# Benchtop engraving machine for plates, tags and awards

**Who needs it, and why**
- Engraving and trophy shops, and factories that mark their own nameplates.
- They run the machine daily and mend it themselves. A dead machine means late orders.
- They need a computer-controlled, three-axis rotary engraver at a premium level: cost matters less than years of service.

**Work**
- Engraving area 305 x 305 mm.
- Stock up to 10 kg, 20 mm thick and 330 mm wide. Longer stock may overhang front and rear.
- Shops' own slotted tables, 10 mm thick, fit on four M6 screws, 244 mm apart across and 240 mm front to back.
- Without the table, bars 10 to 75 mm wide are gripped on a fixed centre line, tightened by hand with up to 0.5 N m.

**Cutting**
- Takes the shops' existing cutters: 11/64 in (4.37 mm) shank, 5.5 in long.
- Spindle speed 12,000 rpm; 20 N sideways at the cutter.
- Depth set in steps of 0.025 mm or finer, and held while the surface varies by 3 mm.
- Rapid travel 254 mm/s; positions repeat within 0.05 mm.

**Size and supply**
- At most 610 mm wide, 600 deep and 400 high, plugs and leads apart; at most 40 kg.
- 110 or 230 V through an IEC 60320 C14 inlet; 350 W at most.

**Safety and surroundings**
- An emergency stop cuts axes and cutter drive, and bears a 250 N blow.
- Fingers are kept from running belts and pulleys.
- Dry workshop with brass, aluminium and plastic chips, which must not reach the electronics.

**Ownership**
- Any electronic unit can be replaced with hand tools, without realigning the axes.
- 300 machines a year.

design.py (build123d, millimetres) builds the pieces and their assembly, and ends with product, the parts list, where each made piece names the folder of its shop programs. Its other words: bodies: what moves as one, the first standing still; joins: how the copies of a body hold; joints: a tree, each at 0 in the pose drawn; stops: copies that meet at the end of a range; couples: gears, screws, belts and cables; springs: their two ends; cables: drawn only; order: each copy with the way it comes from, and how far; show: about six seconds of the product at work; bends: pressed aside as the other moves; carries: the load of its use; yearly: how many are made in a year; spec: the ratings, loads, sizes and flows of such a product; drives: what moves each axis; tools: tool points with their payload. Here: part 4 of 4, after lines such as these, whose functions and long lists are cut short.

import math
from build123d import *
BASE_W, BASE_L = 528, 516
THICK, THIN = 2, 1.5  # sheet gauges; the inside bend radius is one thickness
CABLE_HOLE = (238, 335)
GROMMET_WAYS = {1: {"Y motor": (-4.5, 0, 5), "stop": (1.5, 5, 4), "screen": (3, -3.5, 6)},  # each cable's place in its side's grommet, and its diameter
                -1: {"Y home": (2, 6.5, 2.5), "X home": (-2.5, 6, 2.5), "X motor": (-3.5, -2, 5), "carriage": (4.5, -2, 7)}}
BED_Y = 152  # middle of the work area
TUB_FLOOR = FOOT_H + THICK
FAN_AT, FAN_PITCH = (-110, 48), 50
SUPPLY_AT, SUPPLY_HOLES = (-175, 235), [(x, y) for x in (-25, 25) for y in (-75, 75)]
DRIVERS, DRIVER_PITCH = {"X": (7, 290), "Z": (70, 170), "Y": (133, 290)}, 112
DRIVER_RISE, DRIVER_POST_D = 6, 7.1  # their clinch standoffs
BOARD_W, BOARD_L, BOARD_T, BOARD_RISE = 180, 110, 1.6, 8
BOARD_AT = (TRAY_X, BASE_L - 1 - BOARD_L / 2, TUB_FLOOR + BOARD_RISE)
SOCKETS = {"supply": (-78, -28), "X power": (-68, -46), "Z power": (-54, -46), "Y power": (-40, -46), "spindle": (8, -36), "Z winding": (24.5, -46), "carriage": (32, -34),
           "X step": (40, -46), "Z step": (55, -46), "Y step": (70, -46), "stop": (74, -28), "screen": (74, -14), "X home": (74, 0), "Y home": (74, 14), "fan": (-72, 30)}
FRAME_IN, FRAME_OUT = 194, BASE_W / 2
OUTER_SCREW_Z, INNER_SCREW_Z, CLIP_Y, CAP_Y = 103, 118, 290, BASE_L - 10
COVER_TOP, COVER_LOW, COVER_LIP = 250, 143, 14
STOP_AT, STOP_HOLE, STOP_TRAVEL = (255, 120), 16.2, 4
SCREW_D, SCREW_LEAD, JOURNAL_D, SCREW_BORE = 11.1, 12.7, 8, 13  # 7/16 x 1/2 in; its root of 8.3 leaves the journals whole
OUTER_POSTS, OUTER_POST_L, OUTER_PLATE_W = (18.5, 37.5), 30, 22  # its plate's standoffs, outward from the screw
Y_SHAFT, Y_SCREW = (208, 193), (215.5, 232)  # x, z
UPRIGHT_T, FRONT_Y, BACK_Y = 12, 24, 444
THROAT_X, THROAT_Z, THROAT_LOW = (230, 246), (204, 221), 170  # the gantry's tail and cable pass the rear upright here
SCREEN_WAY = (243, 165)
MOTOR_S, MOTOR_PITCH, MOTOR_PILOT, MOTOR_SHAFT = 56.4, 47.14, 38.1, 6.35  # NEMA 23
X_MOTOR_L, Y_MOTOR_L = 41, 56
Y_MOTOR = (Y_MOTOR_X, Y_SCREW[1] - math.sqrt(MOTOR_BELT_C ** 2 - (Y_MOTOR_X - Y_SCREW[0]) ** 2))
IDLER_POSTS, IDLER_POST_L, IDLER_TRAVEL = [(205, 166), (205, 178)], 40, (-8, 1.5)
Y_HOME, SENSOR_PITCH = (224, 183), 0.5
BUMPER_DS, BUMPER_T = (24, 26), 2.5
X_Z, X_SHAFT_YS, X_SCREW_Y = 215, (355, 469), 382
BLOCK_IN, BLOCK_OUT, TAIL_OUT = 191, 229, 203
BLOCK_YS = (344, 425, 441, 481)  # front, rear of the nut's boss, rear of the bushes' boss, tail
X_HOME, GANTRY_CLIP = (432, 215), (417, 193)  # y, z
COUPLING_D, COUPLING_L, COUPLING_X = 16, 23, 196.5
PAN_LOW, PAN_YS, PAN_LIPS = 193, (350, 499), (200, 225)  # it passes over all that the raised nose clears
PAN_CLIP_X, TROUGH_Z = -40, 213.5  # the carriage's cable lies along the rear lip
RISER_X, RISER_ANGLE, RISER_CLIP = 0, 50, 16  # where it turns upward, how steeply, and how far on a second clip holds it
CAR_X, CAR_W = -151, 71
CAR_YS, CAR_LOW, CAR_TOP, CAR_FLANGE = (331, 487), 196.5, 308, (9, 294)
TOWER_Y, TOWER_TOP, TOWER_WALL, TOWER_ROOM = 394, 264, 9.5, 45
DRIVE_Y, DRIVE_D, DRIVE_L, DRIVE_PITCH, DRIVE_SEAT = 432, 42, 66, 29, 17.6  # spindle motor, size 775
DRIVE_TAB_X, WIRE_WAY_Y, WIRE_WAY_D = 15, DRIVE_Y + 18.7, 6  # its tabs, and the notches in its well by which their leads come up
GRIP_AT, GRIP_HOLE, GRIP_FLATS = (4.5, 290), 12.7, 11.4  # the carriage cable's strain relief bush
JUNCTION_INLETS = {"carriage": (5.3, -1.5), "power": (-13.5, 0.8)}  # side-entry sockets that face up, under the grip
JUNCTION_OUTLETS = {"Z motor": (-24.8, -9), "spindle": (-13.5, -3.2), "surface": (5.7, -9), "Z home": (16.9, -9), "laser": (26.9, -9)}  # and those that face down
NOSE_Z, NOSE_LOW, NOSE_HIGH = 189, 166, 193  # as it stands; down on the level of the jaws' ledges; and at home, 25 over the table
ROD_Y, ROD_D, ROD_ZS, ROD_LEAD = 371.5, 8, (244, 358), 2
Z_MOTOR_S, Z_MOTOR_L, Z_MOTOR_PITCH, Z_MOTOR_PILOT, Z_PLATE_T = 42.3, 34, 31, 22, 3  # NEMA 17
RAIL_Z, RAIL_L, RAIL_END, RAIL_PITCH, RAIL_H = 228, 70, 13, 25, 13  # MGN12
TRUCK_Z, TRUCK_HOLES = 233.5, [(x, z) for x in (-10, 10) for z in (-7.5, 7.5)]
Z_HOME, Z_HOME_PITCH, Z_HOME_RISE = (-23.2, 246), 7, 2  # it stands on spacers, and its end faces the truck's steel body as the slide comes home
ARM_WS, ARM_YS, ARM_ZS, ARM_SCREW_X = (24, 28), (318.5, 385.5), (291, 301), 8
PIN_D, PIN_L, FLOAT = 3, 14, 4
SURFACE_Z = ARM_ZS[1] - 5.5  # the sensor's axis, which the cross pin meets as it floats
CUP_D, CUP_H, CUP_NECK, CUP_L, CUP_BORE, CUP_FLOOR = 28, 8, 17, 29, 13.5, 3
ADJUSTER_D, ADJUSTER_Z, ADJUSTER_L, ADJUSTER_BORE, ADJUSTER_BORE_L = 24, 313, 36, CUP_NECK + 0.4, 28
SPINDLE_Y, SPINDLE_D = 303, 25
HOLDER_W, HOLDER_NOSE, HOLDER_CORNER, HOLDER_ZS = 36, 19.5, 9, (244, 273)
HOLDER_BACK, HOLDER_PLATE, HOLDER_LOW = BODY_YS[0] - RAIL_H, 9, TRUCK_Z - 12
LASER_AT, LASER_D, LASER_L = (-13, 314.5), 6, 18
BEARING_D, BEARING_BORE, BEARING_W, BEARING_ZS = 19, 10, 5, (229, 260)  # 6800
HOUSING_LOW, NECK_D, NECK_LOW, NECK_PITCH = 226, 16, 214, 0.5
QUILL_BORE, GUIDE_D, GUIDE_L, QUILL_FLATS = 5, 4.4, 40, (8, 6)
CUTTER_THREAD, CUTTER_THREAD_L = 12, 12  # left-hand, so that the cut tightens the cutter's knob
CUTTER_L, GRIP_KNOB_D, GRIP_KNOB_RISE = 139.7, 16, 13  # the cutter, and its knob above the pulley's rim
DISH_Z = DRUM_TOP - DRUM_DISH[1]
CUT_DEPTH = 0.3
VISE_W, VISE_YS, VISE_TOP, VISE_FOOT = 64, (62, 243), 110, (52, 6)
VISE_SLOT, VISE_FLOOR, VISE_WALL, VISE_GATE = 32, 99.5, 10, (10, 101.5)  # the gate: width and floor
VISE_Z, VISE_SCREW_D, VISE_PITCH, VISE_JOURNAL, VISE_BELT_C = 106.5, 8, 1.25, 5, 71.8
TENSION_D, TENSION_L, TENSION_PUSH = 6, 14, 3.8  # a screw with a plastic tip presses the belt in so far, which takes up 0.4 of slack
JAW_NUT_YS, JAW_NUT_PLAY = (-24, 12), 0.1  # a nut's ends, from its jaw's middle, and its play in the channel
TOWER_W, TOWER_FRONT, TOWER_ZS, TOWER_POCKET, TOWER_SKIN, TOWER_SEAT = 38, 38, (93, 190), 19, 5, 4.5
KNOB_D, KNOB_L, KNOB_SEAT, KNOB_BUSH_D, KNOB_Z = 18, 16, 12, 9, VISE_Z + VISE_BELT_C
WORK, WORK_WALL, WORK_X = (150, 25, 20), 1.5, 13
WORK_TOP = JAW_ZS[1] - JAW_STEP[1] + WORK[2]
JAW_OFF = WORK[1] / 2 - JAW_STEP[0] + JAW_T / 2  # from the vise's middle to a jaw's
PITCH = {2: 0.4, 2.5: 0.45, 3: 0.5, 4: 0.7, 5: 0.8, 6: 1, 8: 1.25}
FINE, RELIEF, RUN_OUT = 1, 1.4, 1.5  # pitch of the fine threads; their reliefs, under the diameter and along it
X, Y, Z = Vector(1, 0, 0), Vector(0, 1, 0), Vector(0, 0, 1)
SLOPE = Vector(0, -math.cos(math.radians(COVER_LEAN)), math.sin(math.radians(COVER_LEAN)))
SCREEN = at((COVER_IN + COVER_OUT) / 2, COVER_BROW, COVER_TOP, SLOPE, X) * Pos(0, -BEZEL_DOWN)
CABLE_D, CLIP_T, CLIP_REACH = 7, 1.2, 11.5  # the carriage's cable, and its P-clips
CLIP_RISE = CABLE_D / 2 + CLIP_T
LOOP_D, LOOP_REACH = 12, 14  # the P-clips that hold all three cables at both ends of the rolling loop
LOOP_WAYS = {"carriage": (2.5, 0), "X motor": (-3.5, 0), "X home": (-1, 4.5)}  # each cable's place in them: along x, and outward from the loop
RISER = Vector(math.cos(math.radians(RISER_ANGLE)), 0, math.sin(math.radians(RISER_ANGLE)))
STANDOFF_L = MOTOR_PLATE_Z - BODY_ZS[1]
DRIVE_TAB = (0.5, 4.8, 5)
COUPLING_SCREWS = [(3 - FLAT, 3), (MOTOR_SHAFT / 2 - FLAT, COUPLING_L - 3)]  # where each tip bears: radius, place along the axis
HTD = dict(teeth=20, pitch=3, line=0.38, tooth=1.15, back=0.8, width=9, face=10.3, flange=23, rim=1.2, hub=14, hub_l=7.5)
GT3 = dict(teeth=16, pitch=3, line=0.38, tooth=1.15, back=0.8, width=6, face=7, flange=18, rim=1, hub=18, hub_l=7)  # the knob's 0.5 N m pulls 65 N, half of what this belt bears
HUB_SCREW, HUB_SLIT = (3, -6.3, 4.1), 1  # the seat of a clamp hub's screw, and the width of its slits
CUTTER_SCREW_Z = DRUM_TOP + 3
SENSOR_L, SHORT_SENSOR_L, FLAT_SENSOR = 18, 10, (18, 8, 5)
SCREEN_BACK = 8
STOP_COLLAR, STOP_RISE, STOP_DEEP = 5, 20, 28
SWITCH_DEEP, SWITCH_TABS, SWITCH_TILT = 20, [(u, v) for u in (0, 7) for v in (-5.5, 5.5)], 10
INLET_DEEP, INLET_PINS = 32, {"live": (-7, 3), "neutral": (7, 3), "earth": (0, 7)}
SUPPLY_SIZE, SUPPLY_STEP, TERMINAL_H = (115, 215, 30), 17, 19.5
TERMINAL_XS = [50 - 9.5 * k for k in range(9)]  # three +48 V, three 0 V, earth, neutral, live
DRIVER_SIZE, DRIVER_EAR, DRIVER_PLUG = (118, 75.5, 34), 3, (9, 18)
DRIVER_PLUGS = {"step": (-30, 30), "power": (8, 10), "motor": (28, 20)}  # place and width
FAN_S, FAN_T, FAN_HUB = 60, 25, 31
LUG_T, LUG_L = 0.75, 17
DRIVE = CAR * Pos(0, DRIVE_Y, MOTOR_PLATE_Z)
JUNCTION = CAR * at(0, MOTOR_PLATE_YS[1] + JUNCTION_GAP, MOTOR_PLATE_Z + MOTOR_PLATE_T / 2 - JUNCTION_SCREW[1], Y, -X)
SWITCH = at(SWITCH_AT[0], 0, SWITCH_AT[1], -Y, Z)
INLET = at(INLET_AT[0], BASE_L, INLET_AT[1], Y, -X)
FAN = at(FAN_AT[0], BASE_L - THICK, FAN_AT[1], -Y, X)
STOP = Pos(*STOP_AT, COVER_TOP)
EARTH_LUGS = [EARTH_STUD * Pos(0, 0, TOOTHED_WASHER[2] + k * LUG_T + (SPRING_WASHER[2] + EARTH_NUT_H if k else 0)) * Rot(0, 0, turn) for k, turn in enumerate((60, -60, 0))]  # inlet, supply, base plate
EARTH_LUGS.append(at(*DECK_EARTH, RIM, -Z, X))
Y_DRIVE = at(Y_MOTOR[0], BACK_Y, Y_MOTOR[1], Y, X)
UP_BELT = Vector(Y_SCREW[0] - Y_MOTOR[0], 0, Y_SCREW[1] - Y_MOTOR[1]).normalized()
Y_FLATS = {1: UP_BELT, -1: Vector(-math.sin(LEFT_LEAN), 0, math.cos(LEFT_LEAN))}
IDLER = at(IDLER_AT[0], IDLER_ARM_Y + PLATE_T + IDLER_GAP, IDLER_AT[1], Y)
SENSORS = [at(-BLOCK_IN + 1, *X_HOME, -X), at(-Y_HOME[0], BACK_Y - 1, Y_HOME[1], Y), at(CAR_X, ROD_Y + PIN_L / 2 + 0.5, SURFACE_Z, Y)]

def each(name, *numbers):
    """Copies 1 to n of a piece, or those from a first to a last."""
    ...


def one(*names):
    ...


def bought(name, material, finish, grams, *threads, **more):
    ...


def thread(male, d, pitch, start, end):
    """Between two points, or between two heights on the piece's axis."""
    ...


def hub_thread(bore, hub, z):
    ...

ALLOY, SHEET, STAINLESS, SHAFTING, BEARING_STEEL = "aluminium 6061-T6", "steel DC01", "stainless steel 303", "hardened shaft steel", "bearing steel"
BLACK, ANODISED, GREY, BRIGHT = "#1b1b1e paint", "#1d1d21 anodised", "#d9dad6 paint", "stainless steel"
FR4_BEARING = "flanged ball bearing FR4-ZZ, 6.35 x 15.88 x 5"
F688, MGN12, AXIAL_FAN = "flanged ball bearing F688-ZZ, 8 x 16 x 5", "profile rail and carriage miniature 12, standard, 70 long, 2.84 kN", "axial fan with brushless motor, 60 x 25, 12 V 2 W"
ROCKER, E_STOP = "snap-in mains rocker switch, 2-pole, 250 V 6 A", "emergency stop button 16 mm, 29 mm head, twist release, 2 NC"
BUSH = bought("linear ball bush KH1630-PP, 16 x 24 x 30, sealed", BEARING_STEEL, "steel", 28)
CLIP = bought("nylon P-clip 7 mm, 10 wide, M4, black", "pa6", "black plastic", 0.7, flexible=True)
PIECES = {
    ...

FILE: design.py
    "X bush": BUSH, "Y bush": BUSH, "Frame clip": CLIP, "Gantry clip": CLIP,
    "Loop clip": bought("nylon P-clip 12 mm, 10 wide, M4, black", "pa6", "black plastic", 1, flexible=True),
    **{f"{axis} bumper": bought(f"rubber washer 15.6 x {d} x 2.5", "rubber", "black rubber", 1) for axis, d in zip("XY", BUMPER_DS)},
    **{f"{axis} bearing{ring}": bought(F688, BEARING_STEEL, "steel", grams) for axis in "XY" for ring, grams in (("", 3), (" inner", 1.3))},
    "Outer bearing": bought(FR4_BEARING, BEARING_STEEL, "steel", 3), "Outer bearing inner": bought(FR4_BEARING, BEARING_STEEL, "steel", 2),
    "Z rail": bought(MGN12, BEARING_STEEL, "ground steel", 46),
    "Z truck": bought(MGN12, BEARING_STEEL, "ground steel", 34, *[thread(False, 3, PITCH[3], (z, x, RAIL_H), (z, x, RAIL_H - 3.5)) for x, z in TRUCK_HOLES]),
    "Coupling": bought("beam coupling 16 x 23, bores 6 and 6.35, 1.5 N m", "aluminium", "aluminium", 10, *[hub_thread(6, COUPLING_D, z) for radius, z in COUPLING_SCREWS]),
    "Y pulley": bought("timing pulley HTD 3M, 20 teeth, 9 mm belt, bore 6.35", "aluminium", "aluminium", 10, hub_thread(MOTOR_SHAFT, HTD["hub"], HTD["hub_l"] / 2)),
    "Squaring pulley": bought("timing pulley HTD 3M with clamp hub, 20 teeth, 9 mm belt, bore 6.35", "aluminium", "aluminium", 14, thread(False, 3, PITCH[3], (-HUB_SLIT / 2, *HUB_SCREW[1:]), (-7.5, *HUB_SCREW[1:]))),
    "Vise pulley": bought("timing pulley GT3 3 mm, 16 teeth, 6 mm belt, bore 5", "aluminium", "aluminium", 7, hub_thread(VISE_JOURNAL, GT3["hub"], GT3["hub_l"] / 2)),
    "Tension screw": bought("set screw M6 x 14 with round acetal tip and locking patch", "steel", "blackened steel", 2, thread(True, TENSION_D, PITCH[6], TENSION_D / 2, TENSION_L)),
    "Y motor belt": bought("timing belt round-tooth 3 mm, 9 wide, endless, 264 long, 88 teeth", "rubber", "black rubber", 5, flexible=True),
    "Cross belt": bought("timing belt round-tooth 3 mm, 9 wide, endless, 924 long, 308 teeth", "rubber", "black rubber", 18, flexible=True),
    "Vise belt": bought("timing belt GT3 3 mm, 6 wide, endless, 192 long, 64 teeth", "rubber", "black rubber", 2.5, flexible=True),
    "Spindle belt": bought("round drive belt 3 mm, endless, 355 long", "polyurethane", "#f0561e rubber", 3, flexible=True),
    "Cutter": bought("engraving cutter 11/64 x 5.5 in, carbide tip", "steel", BRIGHT, 16),
    "Cutter knob": bought("knurled cutter knob for 11/64 in shanks, M12 x 1 left-hand", "stainless steel", BRIGHT, 31, thread(True, CUTTER_THREAD, FINE, DISH_Z, DISH_Z - CUTTER_THREAD_L), hub_thread(GUIDE_D, GRIP_KNOB_D, CUTTER_SCREW_Z)),
    "Knob": bought("fluted control knob with set screw, 18 x 16, 5 mm shaft", "aluminium", "black plastic", 9, hub_thread(VISE_JOURNAL, KNOB_D, KNOB_SEAT / 2)),
    "Knob bush": bought("flanged sintered bush 5 x 9 x 5, flange 13 x 2", "sintered bronze", "brass", 2.4),
    **{name: bought(f"male-female hexagon standoff M4 x {length} + 8, 7 across flats, brass", "brass", "brass", grams, thread(True, 4, PITCH[4], -1.05, -8), thread(False, 4, PITCH[4], length, length - 8))
       for name, length, grams in (("Standoff", STANDOFF_L, 16), ("Idler standoff", IDLER_POST_L, 14), ("Bearing standoff", OUTER_POST_L, 11))},
    "Z home spacer": bought("aluminium round spacer M2 x 2, plain, outside 5", "aluminium", "aluminium", 0.1),
    "Junction spacer": bought("aluminium round spacer M3 x 3, plain, outside 6", "aluminium", "aluminium", 0.2),
    "Idler spacer": bought("aluminium round spacer M6 x 4, plain, outside 10", "aluminium", "aluminium", 0.5),
    **{name: bought(f"inductive proximity switch M5 x 0.5 x {length}, range {reach} mm, NPN, 10-30 V, 10 mA", "stainless steel", BRIGHT, grams, thread(True, 5, SENSOR_PITCH, 0, length))
       for name, length, reach, grams in (("Home switch", SENSOR_L, 2.5, 3), ("Surface sensor", SHORT_SENSOR_L, 1.5, 1.5))},
    "Z home switch": bought("flat inductive proximity switch 18 x 8 x 5, sensing at its end, range 2.5 mm, NPN, 10-30 V, 10 mA", "pbt", "black plastic", 2),
    "Laser": bought("red dot laser module 6 x 18, 5 V, 1 mW", "brass", "brass", 3),
    "Touchscreen": bought("serial touchscreen module 2.8 in, 5 V, 0.5 W", "glass", "#141a4a plastic", 38),
    "Screen tape": bought("self-adhesive foam tape 4 x 1.5, 48 long", "foam", "black rubber", 0.03),
    "Stop button": bought(E_STOP, "pa6", "black plastic", 10, thread(True, 16, 1, -0.5, -16)), "Stop head": bought(E_STOP, "pa6", "#e3202c plastic", 6),
    "Stop nut": bought(E_STOP, "pa6", "grey plastic", 1.5, thread(False, 16, 1, 0, 4)),
    "Mains switch": bought(ROCKER, "pa66", "black plastic", 4.9), "Rocker": bought(ROCKER, "pa66", "black plastic", 1.6),
    "Mains inlet": bought("IEC appliance inlet C14, 10 A, with fuse, snap-in, 2 mm panel", "pa6", "black plastic", 17),
    "Power supply": bought("switching power supply with fan and terminal cover, 110/230 V to 48 V, 350 W", "aluminium", "aluminium", 760, *[thread(False, 4, PITCH[4], (x, y, 0), (x, y, 4)) for x, y in SUPPLY_HOLES]),
    "Stepper driver": bought("microstepping driver 20-50 V, 4.2 A peak", "aluminium", "black paint", 280),
    "Fan": bought(AXIAL_FAN, "pbt", "black plastic", 38), "Fan rotor": bought(AXIAL_FAN, "pbt", "dark grey plastic", 26),
    "Earth lug": bought("insulated ring lug M4, 1 mm2", "copper, tinned", "tin", 0.6),
    "Earth washer": bought("spring lock washer M4, DIN 127 B, 4.1 x 7.6 x 0.9", "spring steel", "zinc steel", 0.2),
    "Toothed washer": bought("toothed lock washer M4, DIN 6797 A, 4.3 x 8 x 0.5", "spring steel", "zinc steel", 0.1),
    "Dust filter": bought("dust filter 170 x 80, fine mesh on a frame of magnet strip", "ferrite magnet", "black plastic", 16),
    "Foot": bought("rubber foot 25 x 10, screw hole M4, 20 kg", "rubber", "black rubber", 5.8),
    **{name: bought("rubber membrane grommet for a 25 mm hole, 2 mm panel", "rubber", "black rubber", 3, flexible=True) for name in ("Frame grommet", "Loop grommet")},
    "Cable grip": bought("strain relief bushing, hole 12.7 x 11.4, round cord 7.2", "pa6", "black plastic", 1.6),
}

BODIES = {
    "frame": [],
    "gantry": one("Right block", "Left block", "Gantry pan", "Loop clip-2", "Gantry clip screw", "X motor", "Home switch", "Switch nut", "Y home target") + each("Y bush", 4) + each("Y lead nut", 2) + each("X shaft", 2) + each("X shaft screw", 4)
    + each("X bumper", 4) + each("Pan screw", 4) + each("Gantry clip", 2) + each("Pan nut", 2) + each("Pan clip screw", 2) + each("X bearing", 3) + each("X motor washer", 4) + each("X motor screw", 4),
    "X screw": one("X lead screw", "X lock nut", "Coupling", "X rotor", "Screw spacer-3") + each("Coupling screw", 2) + each("X bearing inner", 3),
    "right Y screw": one("Y lead screw", "Y lock nut", "Screw spacer", "Outer bearing inner") + each("Y bearing inner", 3) + each("Y pulley", 2) + each("Y pulley screw", 2),
    "left Y screw": one("Y lead screw-2", "Y lock nut-2", "Screw spacer-2", "Outer bearing inner-2", "Squaring pulley", "Squaring screw") + each("Y bearing inner", 4, 6),
    "Y rotor": one("Y rotor", "Y pulley-3", "Y pulley screw-3"),
    "idler": one("Idler"),
    "carriage": one("Carriage body", "X lead nut", "Z rail", "Z home switch", "Z motor", "Z motor plate", "Motor plate", "Spindle motor", "Pulley guard", "Spindle belt", "Junction board", "Carriage housing", "Housing side", "Cable grip")
    + each("X bush", 4) + each("Rail screw", 3) + each("Z home spacer", 2) + each("Z home screw", 2) + each("Z motor screw", 4) + each("Z plate screw", 4) + each("Standoff", 4) + each("Motor plate screw", 4)
    + each("Spindle motor screw", 2) + each("Junction spacer", 2) + each("Junction screw", 2) + each("Housing screw", 8) + each("Pulley guard screw", 2) + each("Face screw", 3),
    "Z rotor": one("Z rotor"),
    "armature": one("Armature", "Motor pulley", "Motor pulley screw"),
    "slide": one("Z truck", "Spindle block", "Laser", "Laser screw", "Z arm", "Spring cup", "Pressure spring", "Spindle housing", "Outer spacer", "Bearing cap", "Pointer", "Pointer washer", "Pointer screw", "Surface sensor", "Switch nut-3")
    + each("Truck screw", 4) + each("Clamp screw", 2) + each("Guard screw", 2) + each("Arm screw", 2) + each("Cup screw", 2) + each("Spindle bearing", 2),
    "Z screw": one("Z screw", "Cross pin"),
    "adjuster": one("Adjuster"),
    "spindle": one("Spindle shaft", "Inner spacer", "Spindle pulley", "Cutter", "Cutter knob", "Cutter screw") + each("Spindle bearing inner", 2),
    "nose": one("Depth ring", "Nose", "Retainer"),
    "knob": one("Knob", "Knob screw", "Knob shaft", "Vise pulley", "Vise pulley screw"),
    "vise screw": one("Vise screw", "Vise pulley-2", "Vise pulley screw-2"),
    "front jaw": one("Left-hand nut", "Vise jaw", "Jaw screw"),
    "rear jaw": one("Right-hand nut", "Vise jaw-2", "Jaw screw-2"),
    "stop head": one("Stop head"), "rocker": one("Rocker"), "fan": one("Fan rotor"),
}


def pressed(names, host, how="press"):
    return [[name, host + "-1" if not host[-1].isdigit() else host, how] for name in names]


JOINS = [
    *pressed(each("Ledge nut", 4) + each("Foot nut", 4) + each("Tray nut", 4) + one("Earth stud"), "Tub"), *pressed(one("Mains switch", "Mains inlet"), "Tub", "snap"), *pressed(one("Dust filter"), "Tub", "magnet"),
    *pressed(each("Driver standoff", 6) + each("Board standoff", 6), "Tray"), *pressed(each("Dowel", 6) + each("Plate nut", 4), "Base plate"), *pressed(each("Belt guard nut", 3), "Belt guard"),
    *[[f"Outer bearing-{k}", f"Bearing plate-{k}", "press"] for k in (1, 2)], *pressed(one("Squaring pulley"), "Y lead screw-2", "clamp"),
    *pressed(each("Cap nut", 3), "Frame cap"), *pressed(each("Cap nut", 4, 6), "Frame cap-2"), *pressed(["Cover nut-1"], "Right cover"), *pressed(["Cover nut-2"], "Left cover"), *pressed(each("Pan clip screw", 2), "Gantry pan"),
    *pressed(["Y bearing-1"], "Front upright"), *pressed(["Y bearing-4"], "Front upright-2"), *pressed(each("Y bearing", 2, 3), "Rear upright"), *pressed(each("Y bearing", 5, 6), "Rear upright-2"),
    *pressed(each("Y bush", 2) + each("X bearing", 2), "Right block"), *pressed(each("Y bush", 3, 4) + ["X bearing-3"], "Left block"), *pressed(each("X bush", 4), "Carriage body"),
    *[[f"{axis} bumper-{k + 1}", f"{axis} shaft-{k % 2 + 1}", "press"] for axis in "XY" for k in range(4)],  # the bumpers are stretched on
    *pressed(each("Screen tape", 2), "Bezel", "glue"), *pressed(["Cable grip-1"], "Housing side", "snap"),
    *pressed(["Cross pin-1"], "Z screw"), *pressed(["Spindle housing-1"], "Spindle block", "clamp"), *pressed(["Knob bush-1"], "Vise upright"),
]

X_RANGE = [s * (BLOCK_IN - BUMPER_T - CAR_W / 2) - CAR_X for s in (-1, 1)]
Y_RANGE = [FRONT_Y + UPRIGHT_T + BUMPER_T - BLOCK_YS[0], BACK_Y - BUMPER_T - BLOCK_YS[2]]
Z_RANGE = [NOSE_LOW - NOSE_Z, NOSE_HIGH - NOSE_Z]
JAW_TRAVEL = BED_Y - JAW_OFF + JAW_NUT_YS[0] - VISE_YS[0] - VISE_WALL - 4.5


def joint(name, kind, on, moves, place, axis, limits=None, **more):
    return {"name": name, "type": kind, "on": on, "moves": moves, "at": list(place), "axis": list(axis), **({"range": limits} if limits else {}), **more}


JOINTS = [
    joint("Y", "slide", "frame", "gantry", (Y_SHAFT[0], BLOCK_YS[0], Y_SHAFT[1]), Y, Y_RANGE),
    joint("X", "slide", "gantry", "carriage", (CAR_X, X_SHAFT_YS[0], X_Z), X, X_RANGE),
    joint("Z", "slide", "carriage", "slide", (CAR_X, HOLDER_BACK, TRUCK_Z), Z, Z_RANGE),
    joint("spindle", "hinge", "slide", "spindle", (CAR_X, SPINDLE_Y, BEARING_ZS[1]), Z),
    joint("right Y screw", "hinge", "frame", "right Y screw", (Y_SCREW[0], BACK_Y, Y_SCREW[1]), Y),
    joint("left Y screw", "hinge", "frame", "left Y screw", (-Y_SCREW[0], BACK_Y, Y_SCREW[1]), Y),
    joint("Y rotor", "hinge", "frame", "Y rotor", Y_DRIVE.position, Y),
    joint("idler", "hinge", "frame", "idler", IDLER.position, Y),
    joint("X screw", "hinge", "gantry", "X screw", (BLOCK_IN, X_SCREW_Y, X_Z), X),
    joint("Z rotor", "hinge", "carriage", "Z rotor", (CAR_X, ROD_Y, TOWER_TOP - Z_MOTOR_L / 2), Z),
    joint("armature", "hinge", "carriage", "armature", DRIVE.position, Z),
    joint("float", "slide", "slide", "Z screw", (CAR_X, ROD_Y, ARM_ZS[1]), -Z, [0, FLOAT]),
    joint("pressure", "screw", "Z screw", "adjuster", (CAR_X, ROD_Y, ADJUSTER_Z + ADJUSTER_BORE_L), Z, [0, 18 * 360], pitch=FINE, comes_out=True, holds_by=one("Pressure spring", "Adjuster")),
    joint("depth", "screw", "slide", "nose", (CAR_X, SPINDLE_Y, NECK_LOW), Z, [-23 * 360, 360], pitch=NECK_PITCH, comes_out=True, holds_by=one("Pointer", "Depth ring")),
    joint("knob", "hinge", "frame", "knob", (0, TOWER_FRONT, KNOB_Z), -Y, [0, 360 * JAW_TRAVEL / VISE_PITCH]),  # from the bar outward; empty, each jaw closes 9.5 more
    joint("vise screw", "hinge", "frame", "vise screw", (0, VISE_YS[1] - VISE_WALL, VISE_Z), -Y),
    joint("front jaw", "slide", "frame", "front jaw", (0, BED_Y - JAW_OFF, VISE_TOP), -Y, [0, JAW_TRAVEL]),
    joint("rear jaw", "slide", "frame", "rear jaw", (0, BED_Y + JAW_OFF, VISE_TOP), Y, [0, JAW_TRAVEL]),
    joint("stop", "slide", "frame", "stop head", STOP.position, -Z, [0, STOP_TRAVEL], holds_by=one("Stop head", "Stop button")),  # it latches, and a twist frees it
    joint("mains", "hinge", "frame", "rocker", (SWITCH * Pos(0, 0, 1)).position, -X, [0, 2 * SWITCH_TILT], holds_by=one("Rocker", "Mains switch")),
    joint("fan", "hinge", "frame", "fan", FAN.position, Y),
]

COUPLES = [
    {"follows": "right Y screw", "drive": "Y", "ratio": -360 / SCREW_LEAD, "between": one("Y lead screw", "Y lead nut"), "unit": True},
    {"follows": "left Y screw", "drive": "right Y screw", "between": ["Squaring pulley-1", "Y pulley-2"], "belt": "Cross belt-1"},
    {"follows": "Y rotor", "drive": "right Y screw", "between": ["Y pulley-3", "Y pulley-1"], "belt": "Y motor belt-1"},
    {"follows": "idler", "drive": "right Y screw", "between": ["Idler-1", "Y pulley-2"], "belt": "Cross belt-1", "crossed": True},  # it runs on the belt's back
    {"follows": "X screw", "drive": "X", "ratio": -360 / SCREW_LEAD, "between": one("X lead screw", "X lead nut"), "unit": True},
    {"follows": "Z rotor", "drive": "Z", "ratio": -360 / ROD_LEAD, "between": one("Z rotor", "Z screw"), "unit": True},  # once the nose has landed the rotor turns on, and moves the float
    {"follows": "armature", "drive": "spindle", "between": one("Motor pulley", "Spindle pulley"), "belt": "Spindle belt-1"},
    {"follows": "vise screw", "drive": "knob", "between": ["Vise pulley-2", "Vise pulley-1"], "belt": "Vise belt-1"},
    {"follows": "front jaw", "drive": "vise screw", "ratio": VISE_PITCH / 360, "between": one("Left-hand nut", "Vise screw"), "left": True},
    {"follows": "rear jaw", "drive": "vise screw", "ratio": VISE_PITCH / 360, "between": one("Right-hand nut", "Vise screw")},
]

# ---- Cables
def run(body, d, *corners):
    """A cable's way on one body: straight from corner to corner, bent at just over three diameters."""
    corners = [Vector(c) for c in corners]
    ways = [(b - a).normalized() for a, b in zip(corners, corners[1:])]
    points = [(corners[0], ways[0])]
    for corner, before, after in zip(corners[1:], ways, ways[1:]):
        reach = 3.05 * d * math.tan(math.radians(before.get_angle(after)) / 2)
        points += [(corner - before * reach, before), (corner + after * reach, after)]
    return [[body, [round(v, 2) for v in place], [round(v, 3) for v in way]] for place, way in points + [(corners[-1], ways[-1])]]


def cable(d, finish, *legs):
    return {"d": d, "finish": finish + " rubber", "through": [point for body, *corners in legs for point in run(body, d, *corners)]}


def socket(name, lane):
    """Down from a lane into a socket of the main board."""
    x, y = BOARD_AT[0] + SOCKETS[name][0], BOARD_AT[1] + SOCKETS[name][1]
    return (x, y, lane), (x, y, BOARD_AT[2] + BOARD_T)


def driver(axis, plug, lead):
    x, y, z = DRIVERS[axis][0] + DRIVER_PLUGS[plug][0], DRIVERS[axis][1] + DRIVER_SIZE[1] / 2 + DRIVER_PLUG[0], TUB_FLOOR + DRIVER_RISE + DRIVER_PLUG[1]
    return (x, y, z), (x, y + lead, z)


def on_tray(axis, plug, name, lane):
    """From a driver's plug up to a lane, and over to the main board."""
    start, (x, y, z) = driver(axis, plug, 9)
    return start, (x, y, z), (x, y + 23, lane), *socket(name, lane)


def terminal(k, lead):
    x, y, z = SUPPLY_AT[0] + TERMINAL_XS[k], SUPPLY_AT[1] + SUPPLY_SIZE[1] / 2 - 5.2, TUB_FLOOR + TERMINAL_H - 1.2
    return (x, y, z), (x, y + lead, z)


def lead_from(place, start, lead):
    """Out of a part's back: the tab, and a corner further on."""
    return [(place * Pos(start[0], start[1], start[2] - k)).position for k in (0, lead)]


def slack(x0, x1, front, back, lane):
    """A service loop in the tub, forward along x0 and back along x1: it lets the tray come out with its plugs in."""
    return (x0, front, lane), (x1, front, lane), (x1, back, lane)


def from_tub(side, name, x1, front, back, lane, high):
    """By a service loop to a side frame's grommet, and up through it."""
    dx, dy, d = GROMMET_WAYS[side][name]
    x, y = side * CABLE_HOLE[0] + dx, CABLE_HOLE[1] + dy
    return *slack(x, x1, front, back, lane)[::-1], (x, y, lane), (x, y, high)


def lower_run(name, *ys):
    """Of the rolling loop, through its clip on the left frame."""
    dx, out = LOOP_WAYS[name]
    return [(THICK + CLIP_T + LOOP_D / 2 + dx - FRAME_OUT, y, LOOP_LOW - out) for y in ys]


def upper_run(name, *ys):
    """Of the rolling loop, through its clip on the left block."""
    dx, out = LOOP_WAYS[name]
    return [(dx - BLOCK_OUT - CLIP_T - LOOP_D / 2, y, LOOP_HIGH + out) for y in ys]


def junction(name, z, dx=0):
    """From a side-entry socket of the junction board, along the board to a height."""
    u, v = {**JUNCTION_INLETS, **JUNCTION_OUTLETS}[name]
    x, y, pins = (JUNCTION * Pos(u - dx, v, BOARD_T + PLUG_AXIS)).position
    return (x, y, pins), (x, y, z)


def car(*points):
    return [(CAR_X + x, y, z) for x, y, z in points]


def lug(k, lead):
    return [(EARTH_LUGS[k] * Pos(LUG_L + out, 0, 2.2)).position for out in (0, lead)]


LOOP_LOW, LOOP_HIGH, WALL_Z = OUTER_SCREW_Z + LOOP_REACH, GANTRY_CLIP[1] - LOOP_REACH, OUTER_SCREW_Z + CLIP_REACH
WALL_X, TAIL_X, TROUGH_Y = FRAME_OUT - THICK - CLIP_RISE, -BLOCK_OUT - CLIP_RISE, PAN_YS[1] - THIN - CLIP_RISE
LOOP_Y, PASS_Z, GAP_X, DROP_Y = 220, sum(THROAT_Z) / 2, 22.8, 396.7
RISER_FOOT = Vector(RISER_X, TROUGH_Y, TROUGH_Z)
JACKET_START, JACKET_END = Vector(socket("carriage", 42)[0]), Vector(CAR_X + GRIP_AT[0], CAR_YS[1] - 7, GRIP_AT[1])  # the carriage cable is stripped beyond them
PLUG_AXIS, POLES = 3.4, (("red", 2), ("black", -2))
TRAY_LANES = {("X", "power"): 37, ("Y", "step"): 37, ("X", "step"): 43, ("Y", "power"): 49, ("Z", "step"): 57, ("Z", "power"): 62}
DOWN_THE_WELL = [(DRIVE_TAB_X, WIRE_WAY_Y, 239), (DRIVE_TAB_X, WIRE_WAY_Y, 204.5), (11, 442, 204.5), (DRIVE_TAB_X, DRIVE_Y + DRIVE_TAB[1] / 2, 204.5)]
MAINS = [("brown", "live", 8, -246), ("blue", "neutral", 7, -252)]

# Supply rails
#   mains   110 or 230 V, T5A fuse in the inlet; two-pole switch; 1 mm2 wires; none of it leaves the tub
#   earth   on a stud of its own, on bare steel, between a toothed and a spring washer under a nut of its own; from there to the supply and to the base plate
#   48 V    enclosed supply, 7.3 A; 1.5 mm2 to the outer ways of a three-way plug on the main board, fused there at 6.3 A, in a holder
#   48 V switched   two relays in series on the main board, each coil through one of the stop button's contacts: drivers and spindle.
#                   A third relay, its coil on the second contact too, puts 47 ohms across the second relay, which closes once they have charged the drivers.
#                   Before that the controller closes the third alone, then the first alone, and won't start if the rail comes live, as a contact has then welded
#   spindle   from that rail through a T3.15A fuse and a diode, so that the coasting motor can't feed the drivers; a shunt and comparator limit it to 3.6 A
#   12 V    0.5 A converter on the main board: relay coils, fan, proximity switches
#   5 V     1 A converter: controller, screen, step outputs, laser;  3.3 V from it for Ethernet
# Loads
#   X motor 2 A, Y motor 2.8 A   drivers 1 and 3, 4 x 0.5 mm2; X through the rolling loop in the left frame
#   Z motor 1.3 A   driver 2, by way of the main board, the carriage cable (10 x 0.25 + 2 x 0.75 mm2) and the junction board
#   spindle motor 2.7 A, 3.6 A peak   transistor on the main board, 10 A plugs, the carriage cable's two thick cores and the junction board
#   Z home, surface sensor, laser   main board, carriage cable and junction board
#   X home, Y home, stop button, screen, fan   each by its own cable to the main board
CABLES = [
    *[cable(2.4, colour, ("frame", *lead_from(INLET, (*INLET_PINS[pin], -INLET_DEEP), 18), (x, 400, 58), (x, 70, 58), *lead_from(SWITCH, (*SWITCH_TABS[2 + k], -SWITCH_DEEP), 20)[::-1])) for k, (colour, pin, end, x) in enumerate(MAINS)],
    *[cable(2.4, colour, ("frame", *lead_from(SWITCH, (*SWITCH_TABS[k], -SWITCH_DEEP), 24), (x, 80, 24), (x, 362 + 8 * k, 24), *terminal(end, 25 + 8 * k)[::-1])) for k, (colour, pin, end, x) in enumerate(MAINS)],
    cable(2.4, "green", ("frame", *lead_from(INLET, (*INLET_PINS["earth"], -INLET_DEEP), 12), *lug(0, 22)[::-1])),
    cable(2.4, "green", ("frame", *lug(1, 14), *terminal(6, 42)[::-1])),
    cable(2.4, "green", ("frame", *lug(2, 100), (-108, 378, 18), (-175, 378, 40), (-175, 440, 60), (-108, 440, 74), *lug(3, 100)[::-1])),
    *[cable(2.8, colour, ("frame", *terminal(3 * k, 22 + 5 * k), (5 * k - 106, 359 + 5 * k, 31), *slack(5 * k - 106, -72 - 5 * k, 255 + 5 * k, 430 + 5 * k, 36), *[(x - 2 * dx, y, z) for x, y, z in socket("supply", 42 + 4 * k)]))
      for k, (colour, dx) in enumerate(POLES)],
    *[cable(4, "grey", ("frame", *on_tray(axis, plug, f"{axis} {plug}", lane))) for (axis, plug), lane in TRAY_LANES.items()],
    cable(5, "black", ("frame", *on_tray("Z", "motor", "Z winding", 66))),
    cable(2.5, "black", ("frame", *[(x, BASE_L - FAN_T, 26) for x in (FAN_AT[0] + FAN_S / 2, -68)], *slack(-68, -48, 400, 490, 26), *socket("fan", 40))),
    cable(5, "black", ("frame", *driver("Y", "motor", 30), *from_tub(1, "Y motor", 202, 225, 367, 40, 116), (CABLE_HOLE[0] + GROMMET_WAYS[1]["Y motor"][0], BACK_Y - Y_MOTOR_L, 116))),
    cable(4, "grey", ("frame", *socket("stop", 55)[::-1], *from_tub(1, "stop", 209, 222, 432, 55, 130), (236, 190, 130), (236, 190, 160), (STOP_AT[0], 280, 138), (STOP_AT[0], 280, 168),
                      *lead_from(STOP, (0, 3, -STOP_DEEP - 6), 48)[::-1])),
    cable(6, "grey", ("frame", *socket("screen", 65)[::-1], *from_tub(1, "screen", 200, 215, 446, 65, WALL_Z), (WALL_X, CLIP_Y + 10, WALL_Z), (WALL_X, 110, WALL_Z), (212, 110, 108), (212, 230, 108), (212, 230, 150),
                      (SCREEN_WAY[0], 70, SCREEN_WAY[1]), *lead_from(SCREEN, (SCREEN_WAY[0] - SCREEN.position.X, -22, -SCREEN_BACK), 32)[::-1])),
    cable(2.5, "black", ("frame", *socket("Y home", 47)[::-1], *from_tub(-1, "Y home", -96, 225, 474, 47, Y_MOTOR[1]), (-Y_MOTOR[0], BACK_Y + 30, Y_MOTOR[1]), *lead_from(SENSORS[1], (0, 0, SENSOR_L), -14)[::-1])),
    cable(2.5, "black", ("frame", *socket("X home", 51)[::-1], *from_tub(-1, "X home", -92, 220, 460, 51, LOOP_LOW - LOOP_WAYS["X home"][1]), *lower_run("X home", CABLE_HOLE[1], LOOP_Y - 12)),
          ("gantry", *upper_run("X home", 370, X_HOME[0]), (-237, *X_HOME), (SENSORS[0] * Pos(0, 0, SENSOR_L)).position)),
    cable(5, "black", ("frame", *driver("X", "motor", 17), (-10, 354, 54), *from_tub(-1, "X motor", -100, 215, 354, 57, LOOP_LOW), *lower_run("X motor", CLIP_Y + 13, LOOP_Y)),
          ("gantry", *upper_run("X motor", 400, 438), (-262, 438, X_Z), (-262, X_SCREW_Y + MOTOR_S / 2, X_Z))),
    # The carriage's cable rises in the 15 mm between the carriage's back and the rear cover, and arches over the cover: that slack takes up the X travel
    cable(CABLE_D, "black", ("frame", JACKET_START, socket("carriage", 65)[0], *from_tub(-1, "carriage", -86, 205, 445, 65, LOOP_LOW), *lower_run("carriage", CLIP_Y + 11, LOOP_Y)),
          ("gantry", *upper_run("carriage", 400, 439), (TAIL_X, 459, PASS_Z), (TAIL_X, TROUGH_Y, PASS_Z), (2 * PAN_CLIP_X, TROUGH_Y, TROUGH_Z), RISER_FOOT, RISER_FOOT + RISER * 42, RISER_FOOT + RISER * 42 + Z * 12),
          ("carriage", JACKET_END + (26, 36, -6), JACKET_END + Y * 36, JACKET_END)),
    # Its cores: the thick pair to its own plug at each end, the ten thin ones fanned out flat
    *[cable(1.6, colour, ("frame", *[(x - dx, y, z) for x, y, z in socket("spindle", 35 + dx / 2)[::-1]], JACKET_START + (-1.5, dx, dx / 2 - 7), JACKET_START + (-1.5, dx, 0))) for colour, dx in POLES],
    cable(1.2, "grey", ("frame", socket("carriage", 0)[1], JACKET_START)),
    *[cable(1.6, colour, ("carriage", *junction("power", 286 + dx / 2, dx), JACKET_END + (0, -6, dx / 2), JACKET_END + Z * dx / 2)) for colour, dx in POLES],
    cable(1.2, "grey", ("carriage", *junction("carriage", 282), JACKET_END - Y * 6.5, JACKET_END)),
    cable(2.5, "black", ("carriage", *junction("Z motor", 234), *car((GAP_X, 460, 234), (GAP_X, 416, 234), (10, 403, 234), (10, ROD_Y + Z_MOTOR_S / 2, 234)))),
    *[cable(1.8, colour, ("carriage", *junction("spindle", 239, dx), *car(*[(math.copysign(x, dx), y, z) for x, y, z in DOWN_THE_WELL]))) for colour, dx in POLES],
    cable(2.5, "black", ("carriage", *junction("Z home", 231), *car((-GAP_X, 456, 231), (-GAP_X, 402, 231), (-GAP_X, 402, 269.5), (-17.5, 335.5, 269.5), (-17.5, 335.5, Z_HOME[1] + FLAT_SENSOR[1] / 2)))),
    *[cable(1, colour, ("carriage", *junction("laser", 234 + k, 2.5 * k), *car(*[(-GAP_X, y + k, z + k) for y, z in ((456, 234), (409, 234), (409, 272.5), (394, 272.5), (372, 277))])),
            ("slide", *car((-22, 326, 283 + k), (LASER_AT[0], LASER_AT[1] - k, 283 + k), (LASER_AT[0], LASER_AT[1] - k, HOLDER_ZS[0] + LASER_L)))) for colour, k in (("red", 0.5), ("black", -0.5))],
    # The surface sensor's lead hangs in a loop in front of the pulley guard; the loop's bottom takes up the Z stroke
    cable(2.5, "black", ("carriage", *junction("surface", 237.5), *car((-GAP_X, 452, 237.5), (-GAP_X, 424, 237.5), (-GAP_X, 424, 262), (-16, 398, 262), (-16, 398, 244), (0, DROP_Y, 244), (0, DROP_Y, 252))),
          ("slide", *car((0, DROP_Y, 284), (0, DROP_Y, SURFACE_Z)), (SENSORS[2] * Pos(0, 0, SHORT_SENSOR_L)).position)),
]


# ---- Order of assembly
# Each lead is laid with its clips and grommet; the deck stands beside the tub while its long earth lead is screwed on.
# Screen and stop button are plugged on their leads' slack as their cover goes on; the tray goes in last, and is plugged with 200 mm of it still outside.
def put(names, way=None, travel=40, **more):
    return {"put": one(names) if isinstance(names, str) else one(*names), **({"from": [round(v, 4) for v in way], "travel": travel} if way else {}), **more}


def group(name, *steps):
    return {"group": name, "steps": list(steps)}


def bearing(axis, k, way):
    return put([f"{axis} bearing-{k}", f"{axis} bearing inner-{k}"], way, 20)


def side_steps(k, side, s):
    """Frame cap, uprights, bearing plate and gantry block of one side, each built aside."""
    return [
        group(f"{side} cap", put(f"Frame cap-{k}"), put(f"Cap nut-{3 * k - 2}", -X * s, 20), put(f"Cap nut-{3 * k - 1}", X * s, 20), put(f"Cap nut-{3 * k}", -Y, 25)),
        group(f"{side} front upright", put(f"Front upright-{k}"), bearing("Y", 3 * k - 2, Y)),
        group(f"{side} rear upright", put(f"Rear upright-{k}"), bearing("Y", 3 * k - 1, -Y), put(f"Screw spacer-{k}", Y, 20), bearing("Y", 3 * k, Y),
              *([put(["Y motor", "Y rotor"], -Y), put(each("Slot washer", 4), Y), put(each("Y motor screw", 4), Y), put(each("Y motor nut", 4), -Y, 60), put("Y pulley-3", Y, 50), put("Y pulley screw-3", -UP_BELT, 50)] if s > 0 else
                [put("Home switch-2", Y), put("Switch nut-2", Y, 20)])),
        group(f"{side} bearing plate", put(f"Bearing plate-{k}"), bearing("Outer", k, Y)),
        group(f"{side} block", put(f"{side.title()} block"), put(f"Y bush-{2 * k - 1}", -Y), put(f"Y bush-{2 * k}", Y, 80), put([f"Y lead screw-{k}", f"Y lead nut-{k}"], Y, 480),
              *([bearing("X", 1, X), put("Screw spacer-3", -X, 20), bearing("X", 2, -X)] if s > 0 else
                [bearing("X", 3, X), put("Home switch", -X), put("Switch nut", -X), put("Y home target", Y), put("Loop clip-2", -X), put("Gantry clip screw", -X)])),
    ]


def mirrored(name, count, way, travel=20):
    """The right side's screws, then the left side's."""
    return [put(each(name, count // 2), way, travel), put(each(name, count // 2 + 1, count), -way, travel)]


ORDER = [
    put("Tub"), *[put(each("Ledge nut", k, k + 1), path=[[0, 0, -10], [0, dy, 0], [0, 0, 40]]) for k, dy in ((1, 30), (3, -30))], put(each("Foot nut", 4), Z, 80), put(each("Tray nut", 4), -Y, 30), put("Earth stud", -Z, 20),
    put(each("Foot", 4), -Z, 20), put(each("Foot screw", 4), -Z, 20), put("Dust filter", -Z, 20),
    *[put(name, Z, 80) for name in ("Toothed washer", "Earth lug", "Earth washer-2", "Earth nut", "Earth lug-2", "Earth lug-3", "Earth lock nut")],
    put(["Mains switch", "Rocker"], -Y), put("Mains inlet", Y), put(["Fan", "Fan rotor"], path=[[0, -25, 0], [0, 0, 80]]), put(each("Fan screw", 4), Y), put(each("Fan nut", 4), -Y, 20),
    put("Power supply", Z, 80), put(each("Supply screw", 4), -Z, 20),
    group("tray", put("Tray"), put(each("Driver standoff", 6) + each("Board standoff", 6), -Z, 20), put(each("Stepper driver", 3), Z, 70), put(each("Driver screw", 6), Z, 70),
          put("Main board", path=[[0, -6, 0], [0, 0, 70]]), put(each("Board screw", 6), Z, 70)),
    group("cutter", put("Cutter"), put("Cutter knob", Z), put("Cutter screw", X, 20)),
    group("quill", put("Spindle shaft"), put(["Spindle bearing", "Spindle bearing inner"], Z, 70), put("Inner spacer", Z, 70), put("Outer spacer", Z, 70), put(["Spindle bearing-2", "Spindle bearing inner-2"], Z)),
    group("spindle", put("Spindle housing"), put("@quill", Z, 75), put("Bearing cap", Z), put("Spindle pulley", Z)),
    group("Z motor", put(["Z motor", "Z rotor", "Z screw"]), put("Z motor plate", Z, 100), put(each("Z motor screw", 4), Z, 100), put("Cross pin", Y)),
    group("arm", put("Z arm"), put("Spring cup", Z, 20), put(each("Cup screw", 2), -Z, 20), put("Surface sensor", Y), put("Switch nut-3", Y, 20)),
    group("spindle motor", put("Motor plate"), put(["Spindle motor", "Armature"], -Z), put(each("Spindle motor screw", 2), Z), put("Motor pulley", Z, 20), put("Motor pulley screw", Y),
          put("Pulley guard", -Y, 20), put(each("Pulley guard screw", 2), -Y, 20),
          put(each("Junction spacer", 2), Y, 20), put("Junction board", Y, 20), put(each("Junction screw", 2), Y, 20)),
    group("carriage", put("Carriage body"), *mirrored("X bush", 4, X, 40), put(["Z rail", "Z truck"], -Y, 20), put(["Rail screw-1", "Rail screw-3"], -Y, 20), put("Rail screw-2", -Y, 20, aside={"Z truck-1": [0, 0, Z_RANGE[0]]}),
          put(each("Z home spacer", 2), -Y, 20), put("Z home switch", -Y, 20), put(each("Z home screw", 2) + each("Face screw", 3), -Y, 20),
          put("@Z motor", Z, 50), put(each("Z plate screw", 4), Z, 100), put("Spindle block", -Y, 20), put(each("Truck screw", 4), -Y, 50), put("Laser", Z, 50), put("Laser screw", -X, 20),
          put(each("Standoff", 4), Z, 140), put("@spindle motor", Z, 160), put(each("Motor plate screw", 4), Z, 90), put("@arm", Z, 80), put(each("Arm screw", 2), Z, 90), put("Pressure spring", Z, 60), put("Adjuster", Z, 50),
          put("@spindle", Z, 160), put(each("Clamp screw", 2) + each("Guard screw", 2), X), put("Depth ring", -Z), put("Nose", -Z, 20), put("Retainer", -Z, 20), put("Pointer", -Y, 20), put("Pointer washer", -Y, 20), put("Pointer screw", -Y, 20),
          put("@cutter", Z, 180), put("Spindle belt", in_place="wound"), put(["X lead screw", "X lead nut"], -X, 420), put("Housing side", Z, 170), put("Cable grip", Y, 20), put("Carriage housing", Z, 170), *mirrored("Housing screw", 8, X)),
    *side_steps(1, "right", 1), *side_steps(2, "left", -1),
    group("X motor", put(["X motor", "X rotor"]), put("Coupling", X), put("Coupling screw-2", Z)),
    group("idler", put("Idler arm"), put("Idler spacer", Y, 20), put(["Idler", "Idler inner"], Y, 20), put("Idler screw", Y, 20)),
    group("pan", put("Gantry pan"), put(each("Pan clip screw", 2), Y, 20), put(each("Gantry clip", 2), -Y, 20), put(each("Pan nut", 2), -Y, 20)),
    group("axes", put("@carriage"), put(each("X shaft", 2), X, 420), *mirrored("X bumper", 4, X), put("@right block", X), put("@left block", -X), put(each("X shaft screw", 4), Z), put("X lock nut", X),
          put("@X motor", -X, 50), put(each("X motor washer", 4), -X, 60), put(each("X motor screw", 4), -X, 60), put("Coupling screw", Z), put("@pan", -Z, 50), *mirrored("Pan screw", 4, -X),
          put(each("Y shaft", 2), -Y, 450), put(each("Y bumper", 2), -Y), put(each("Y bumper", 3, 4), Y, 70),
          put(["@right front upright", "@left front upright"], -Y), put(["@right rear upright", "@left rear upright"], Y, 135), put(each("Y lock nut", 2), Y, 65), *mirrored("Y shaft screw", 4, X, 60),
          put("Y pulley", Y, 65), put("Y pulley screw", UP_BELT), put("Y motor belt", in_place="wound"),
          put(each("Bearing standoff", 4), Y, 80), put(["@right bearing plate", "@left bearing plate"], Y), put(each("Bearing plate screw", 4), Y),
          put(["Y pulley-2", "Squaring pulley"], Y), put("Y pulley screw-2", Y_FLATS[1]), put("Squaring screw", Y_FLATS[-1]),
          put("Cross belt", in_place="wound"), put(each("Idler standoff", 2), Y, 70), put("@idler", path=[[0, 0, -9], [0, 30, 0]]), put(each("Slot washer", 5, 6), Y, 20), put(each("Idler arm screw", 2), Y, 20)),
    group("vise screw", put("Vise screw"), put("Left-hand nut", -Y, 120), put("Right-hand nut", Y, 120), put("Vise pulley-2", -Y), put("Vise pulley screw-2", -Z, 20)),
    group("knob shaft", put("Knob shaft"), put("Vise pulley", Y), put("Vise pulley screw", -Z, 20)),
    group("vise upright", put("Vise upright"), put("Knob bush", -Y, 20), put("@knob shaft", Y, 50), put("Knob", -Y, 20), put("Knob screw", -Z, 20)),
    group("vise", put("Vise base"), put("@vise screw", path=[[0, -9, 0], [0, 0, 40]]), put(each("Vise strip", 2), Z), put(each("Strip screw", 8), Z), put("@vise upright", -Y), put(each("Vise upright screw", 2), -Y),
          put("Vise belt", in_place="wound"), put("Tension screw", -X, 20), put("Vise lid", Y, 20), put(each("Lid screw", 2), Y, 20), put(each("Vise jaw", 2), Z, 100), put(each("Jaw screw", 2), Z, 80)),
    group("deck", put("Base plate"), put(each("Plate nut", 4), -Z, 20), put(each("Dowel", 6), Z, 20), put(each("Post", 4), Z, 20), put(each("Post screw", 4), -Z, 20), put(["Right frame", "Left frame"], Z, 100),
          put(["Frame grommet", "Loop grommet"], Z, 100), put("Frame clip", -X, 20), put("Loop clip", X, 20), *mirrored("Frame clip screw", 2, X), *mirrored("Frame clip nut", 2, -X),
          put("@axes", Z, 120), put(each("Upright screw", 8), -Z, 20), *[put(name, -Z, 20) for name in ("Earth lug-4", "Earth washer", "Earth screw")]),
    put("@deck", Z), put(each("Deck screw", 2), Z, 30), put(each("Rear deck screw", 2), Z, 170),
    put(["@right cap", "@left cap"], Y), *mirrored("Outer frame screw", 4, X), *mirrored("Inner frame screw", 4, -X),
    group("belt guard", put("Belt guard"), put(each("Belt guard nut", 3), -Y, 20)),
    group("bezel", put("Bezel"), put(each("Screen tape", 2), -SLOPE, 20)),
    group("right cover", put("Right cover"), put("Cover nut", -Y, 20), put("Touchscreen", SLOPE, 20), put("@bezel", SLOPE, 20), put(each("Bezel screw", 3), -SLOPE, 20), put(["Stop button", "Stop head"], Z), put("Stop nut", -Z)),
    group("left cover", put("Left cover"), put("Cover nut-2", -Y, 20)),
    put(["@right cover", "@left cover"], Z, 220), *mirrored("Cheek screw", 4, -X), put("Rear cover", path=[[0, 0, 14], [0, 40, 0]]), put(each("Rear screw", 4), Y, 20),
    put("@belt guard", path=[[0, 0, -50], [0, 40, 0]]), put(each("Belt guard screw", 3), Y, 20),
    put("@tray", Y, 400), put(each("Tray screw", 4), Y, 20), put("@vise", Z, 170), put(each("Vise bolt", 4), Z, 170), put("Workpiece", Z),
]

OVER_X, OVER_Y, LANDED = WORK_X - CAR_X, BED_Y - SPINDLE_Y, WORK_TOP - NOSE_Z
STROKES = [{"X": OVER_X + 55}, {"Y": OVER_Y - 7}, {"X": OVER_X - 55}, {"Y": OVER_Y + 7}]
SHOW = [
    {"move": {"X": OVER_X - 55, "Y": OVER_Y + 7, "Z": Z_RANGE[1]}, "seconds": 1.3},
    {"move": {"Z": LANDED, "spindle": -1440}, "seconds": 0.7},
    *[{"move": {**stroke, "spindle": -1440 * (k + 2)}, "seconds": 1 if "X" in stroke else 0.3, "steady": True} for k, stroke in enumerate(STROKES)],
    {"move": {"Z": Z_RANGE[1]}, "seconds": 0.6},
    {"move": {"X": 0, "Y": 0, "Z": 0}, "seconds": 1.3},
]

product = {
    "name": "Benchtop CNC engraving machine, 305 x 305",
    "yearly": 300,
    "pieces": PIECES,
    "bodies": BODIES,
    "joins": JOINS,
    "joints": JOINTS,
    "stops": [
        {"joint": "Y", "at": Y_RANGE[0], "between": ["Right block-1", "Y bumper-1"]}, {"joint": "Y", "at": Y_RANGE[1], "between": ["Right block-1", "Y bumper-3"]},
        {"joint": "X", "at": X_RANGE[0], "between": ["Housing side-1", "X bumper-3"]}, {"joint": "X", "at": X_RANGE[1], "between": ["Carriage housing-1", "X bumper-1"]},
        {"joint": "float", "at": 0, "between": one("Cross pin", "Spring cup")}, {"joint": "float", "at": FLOAT, "between": one("Adjuster", "Spring cup")},
    ],
    "couples": COUPLES,
    "bends": [one("Pointer", "Depth ring")],
    "springs": [{"copy": "Pressure spring-1", "from": ["slide", [CAR_X, ROD_Y, ARM_ZS[1] + CUP_FLOOR]], "to": ["adjuster", [CAR_X, ROD_Y, ADJUSTER_Z + ADJUSTER_BORE_L]]}],
    "drives": [
        {"joint": "Y", "by": one("Y motor", "Y rotor"), "rated": 90, "peak": 200, "speed": 254},
        {"joint": "X", "by": one("X motor", "X rotor"), "rated": 60, "peak": 95, "speed": 254},
        {"joint": "Z", "by": one("Z motor", "Z rotor"), "rated": 80, "peak": 120, "speed": 25},
        {"joint": "spindle", "by": one("Spindle motor", "Armature"), "rated": 0.075, "peak": 0.1, "speed": 72000},
        {"joint": "fan", "by": one("Fan", "Fan rotor"), "rated": 0.002, "peak": 0.004, "speed": 24000},
    ],
    "tools": [{"on": "Cutter-1", "at": [CAR_X, SPINDLE_Y, NOSE_Z - CUT_DEPTH], "payload_kg": 0}],
    "cables": CABLES,
    "order": ORDER,
    "show": SHOW,
    "carries": [{"on": each("Post", 4), "newtons": 100}],
    "spec": {"size": [546, None, None], "grams": 34000, "volts": 230, "watts": 350,
             "loads": [{"on": "Cutter-1", "newtons": 20, "way": [1, 0, 0], "at": [CAR_X, SPINDLE_Y, NOSE_Z]}, {"on": "Stop head-1", "newtons": 250, "way": [0, 0, -1], "at": [*STOP_AT, COVER_TOP + STOP_RISE]},
                       {"joint": "knob", "newton_metres": 0.5}]},
}
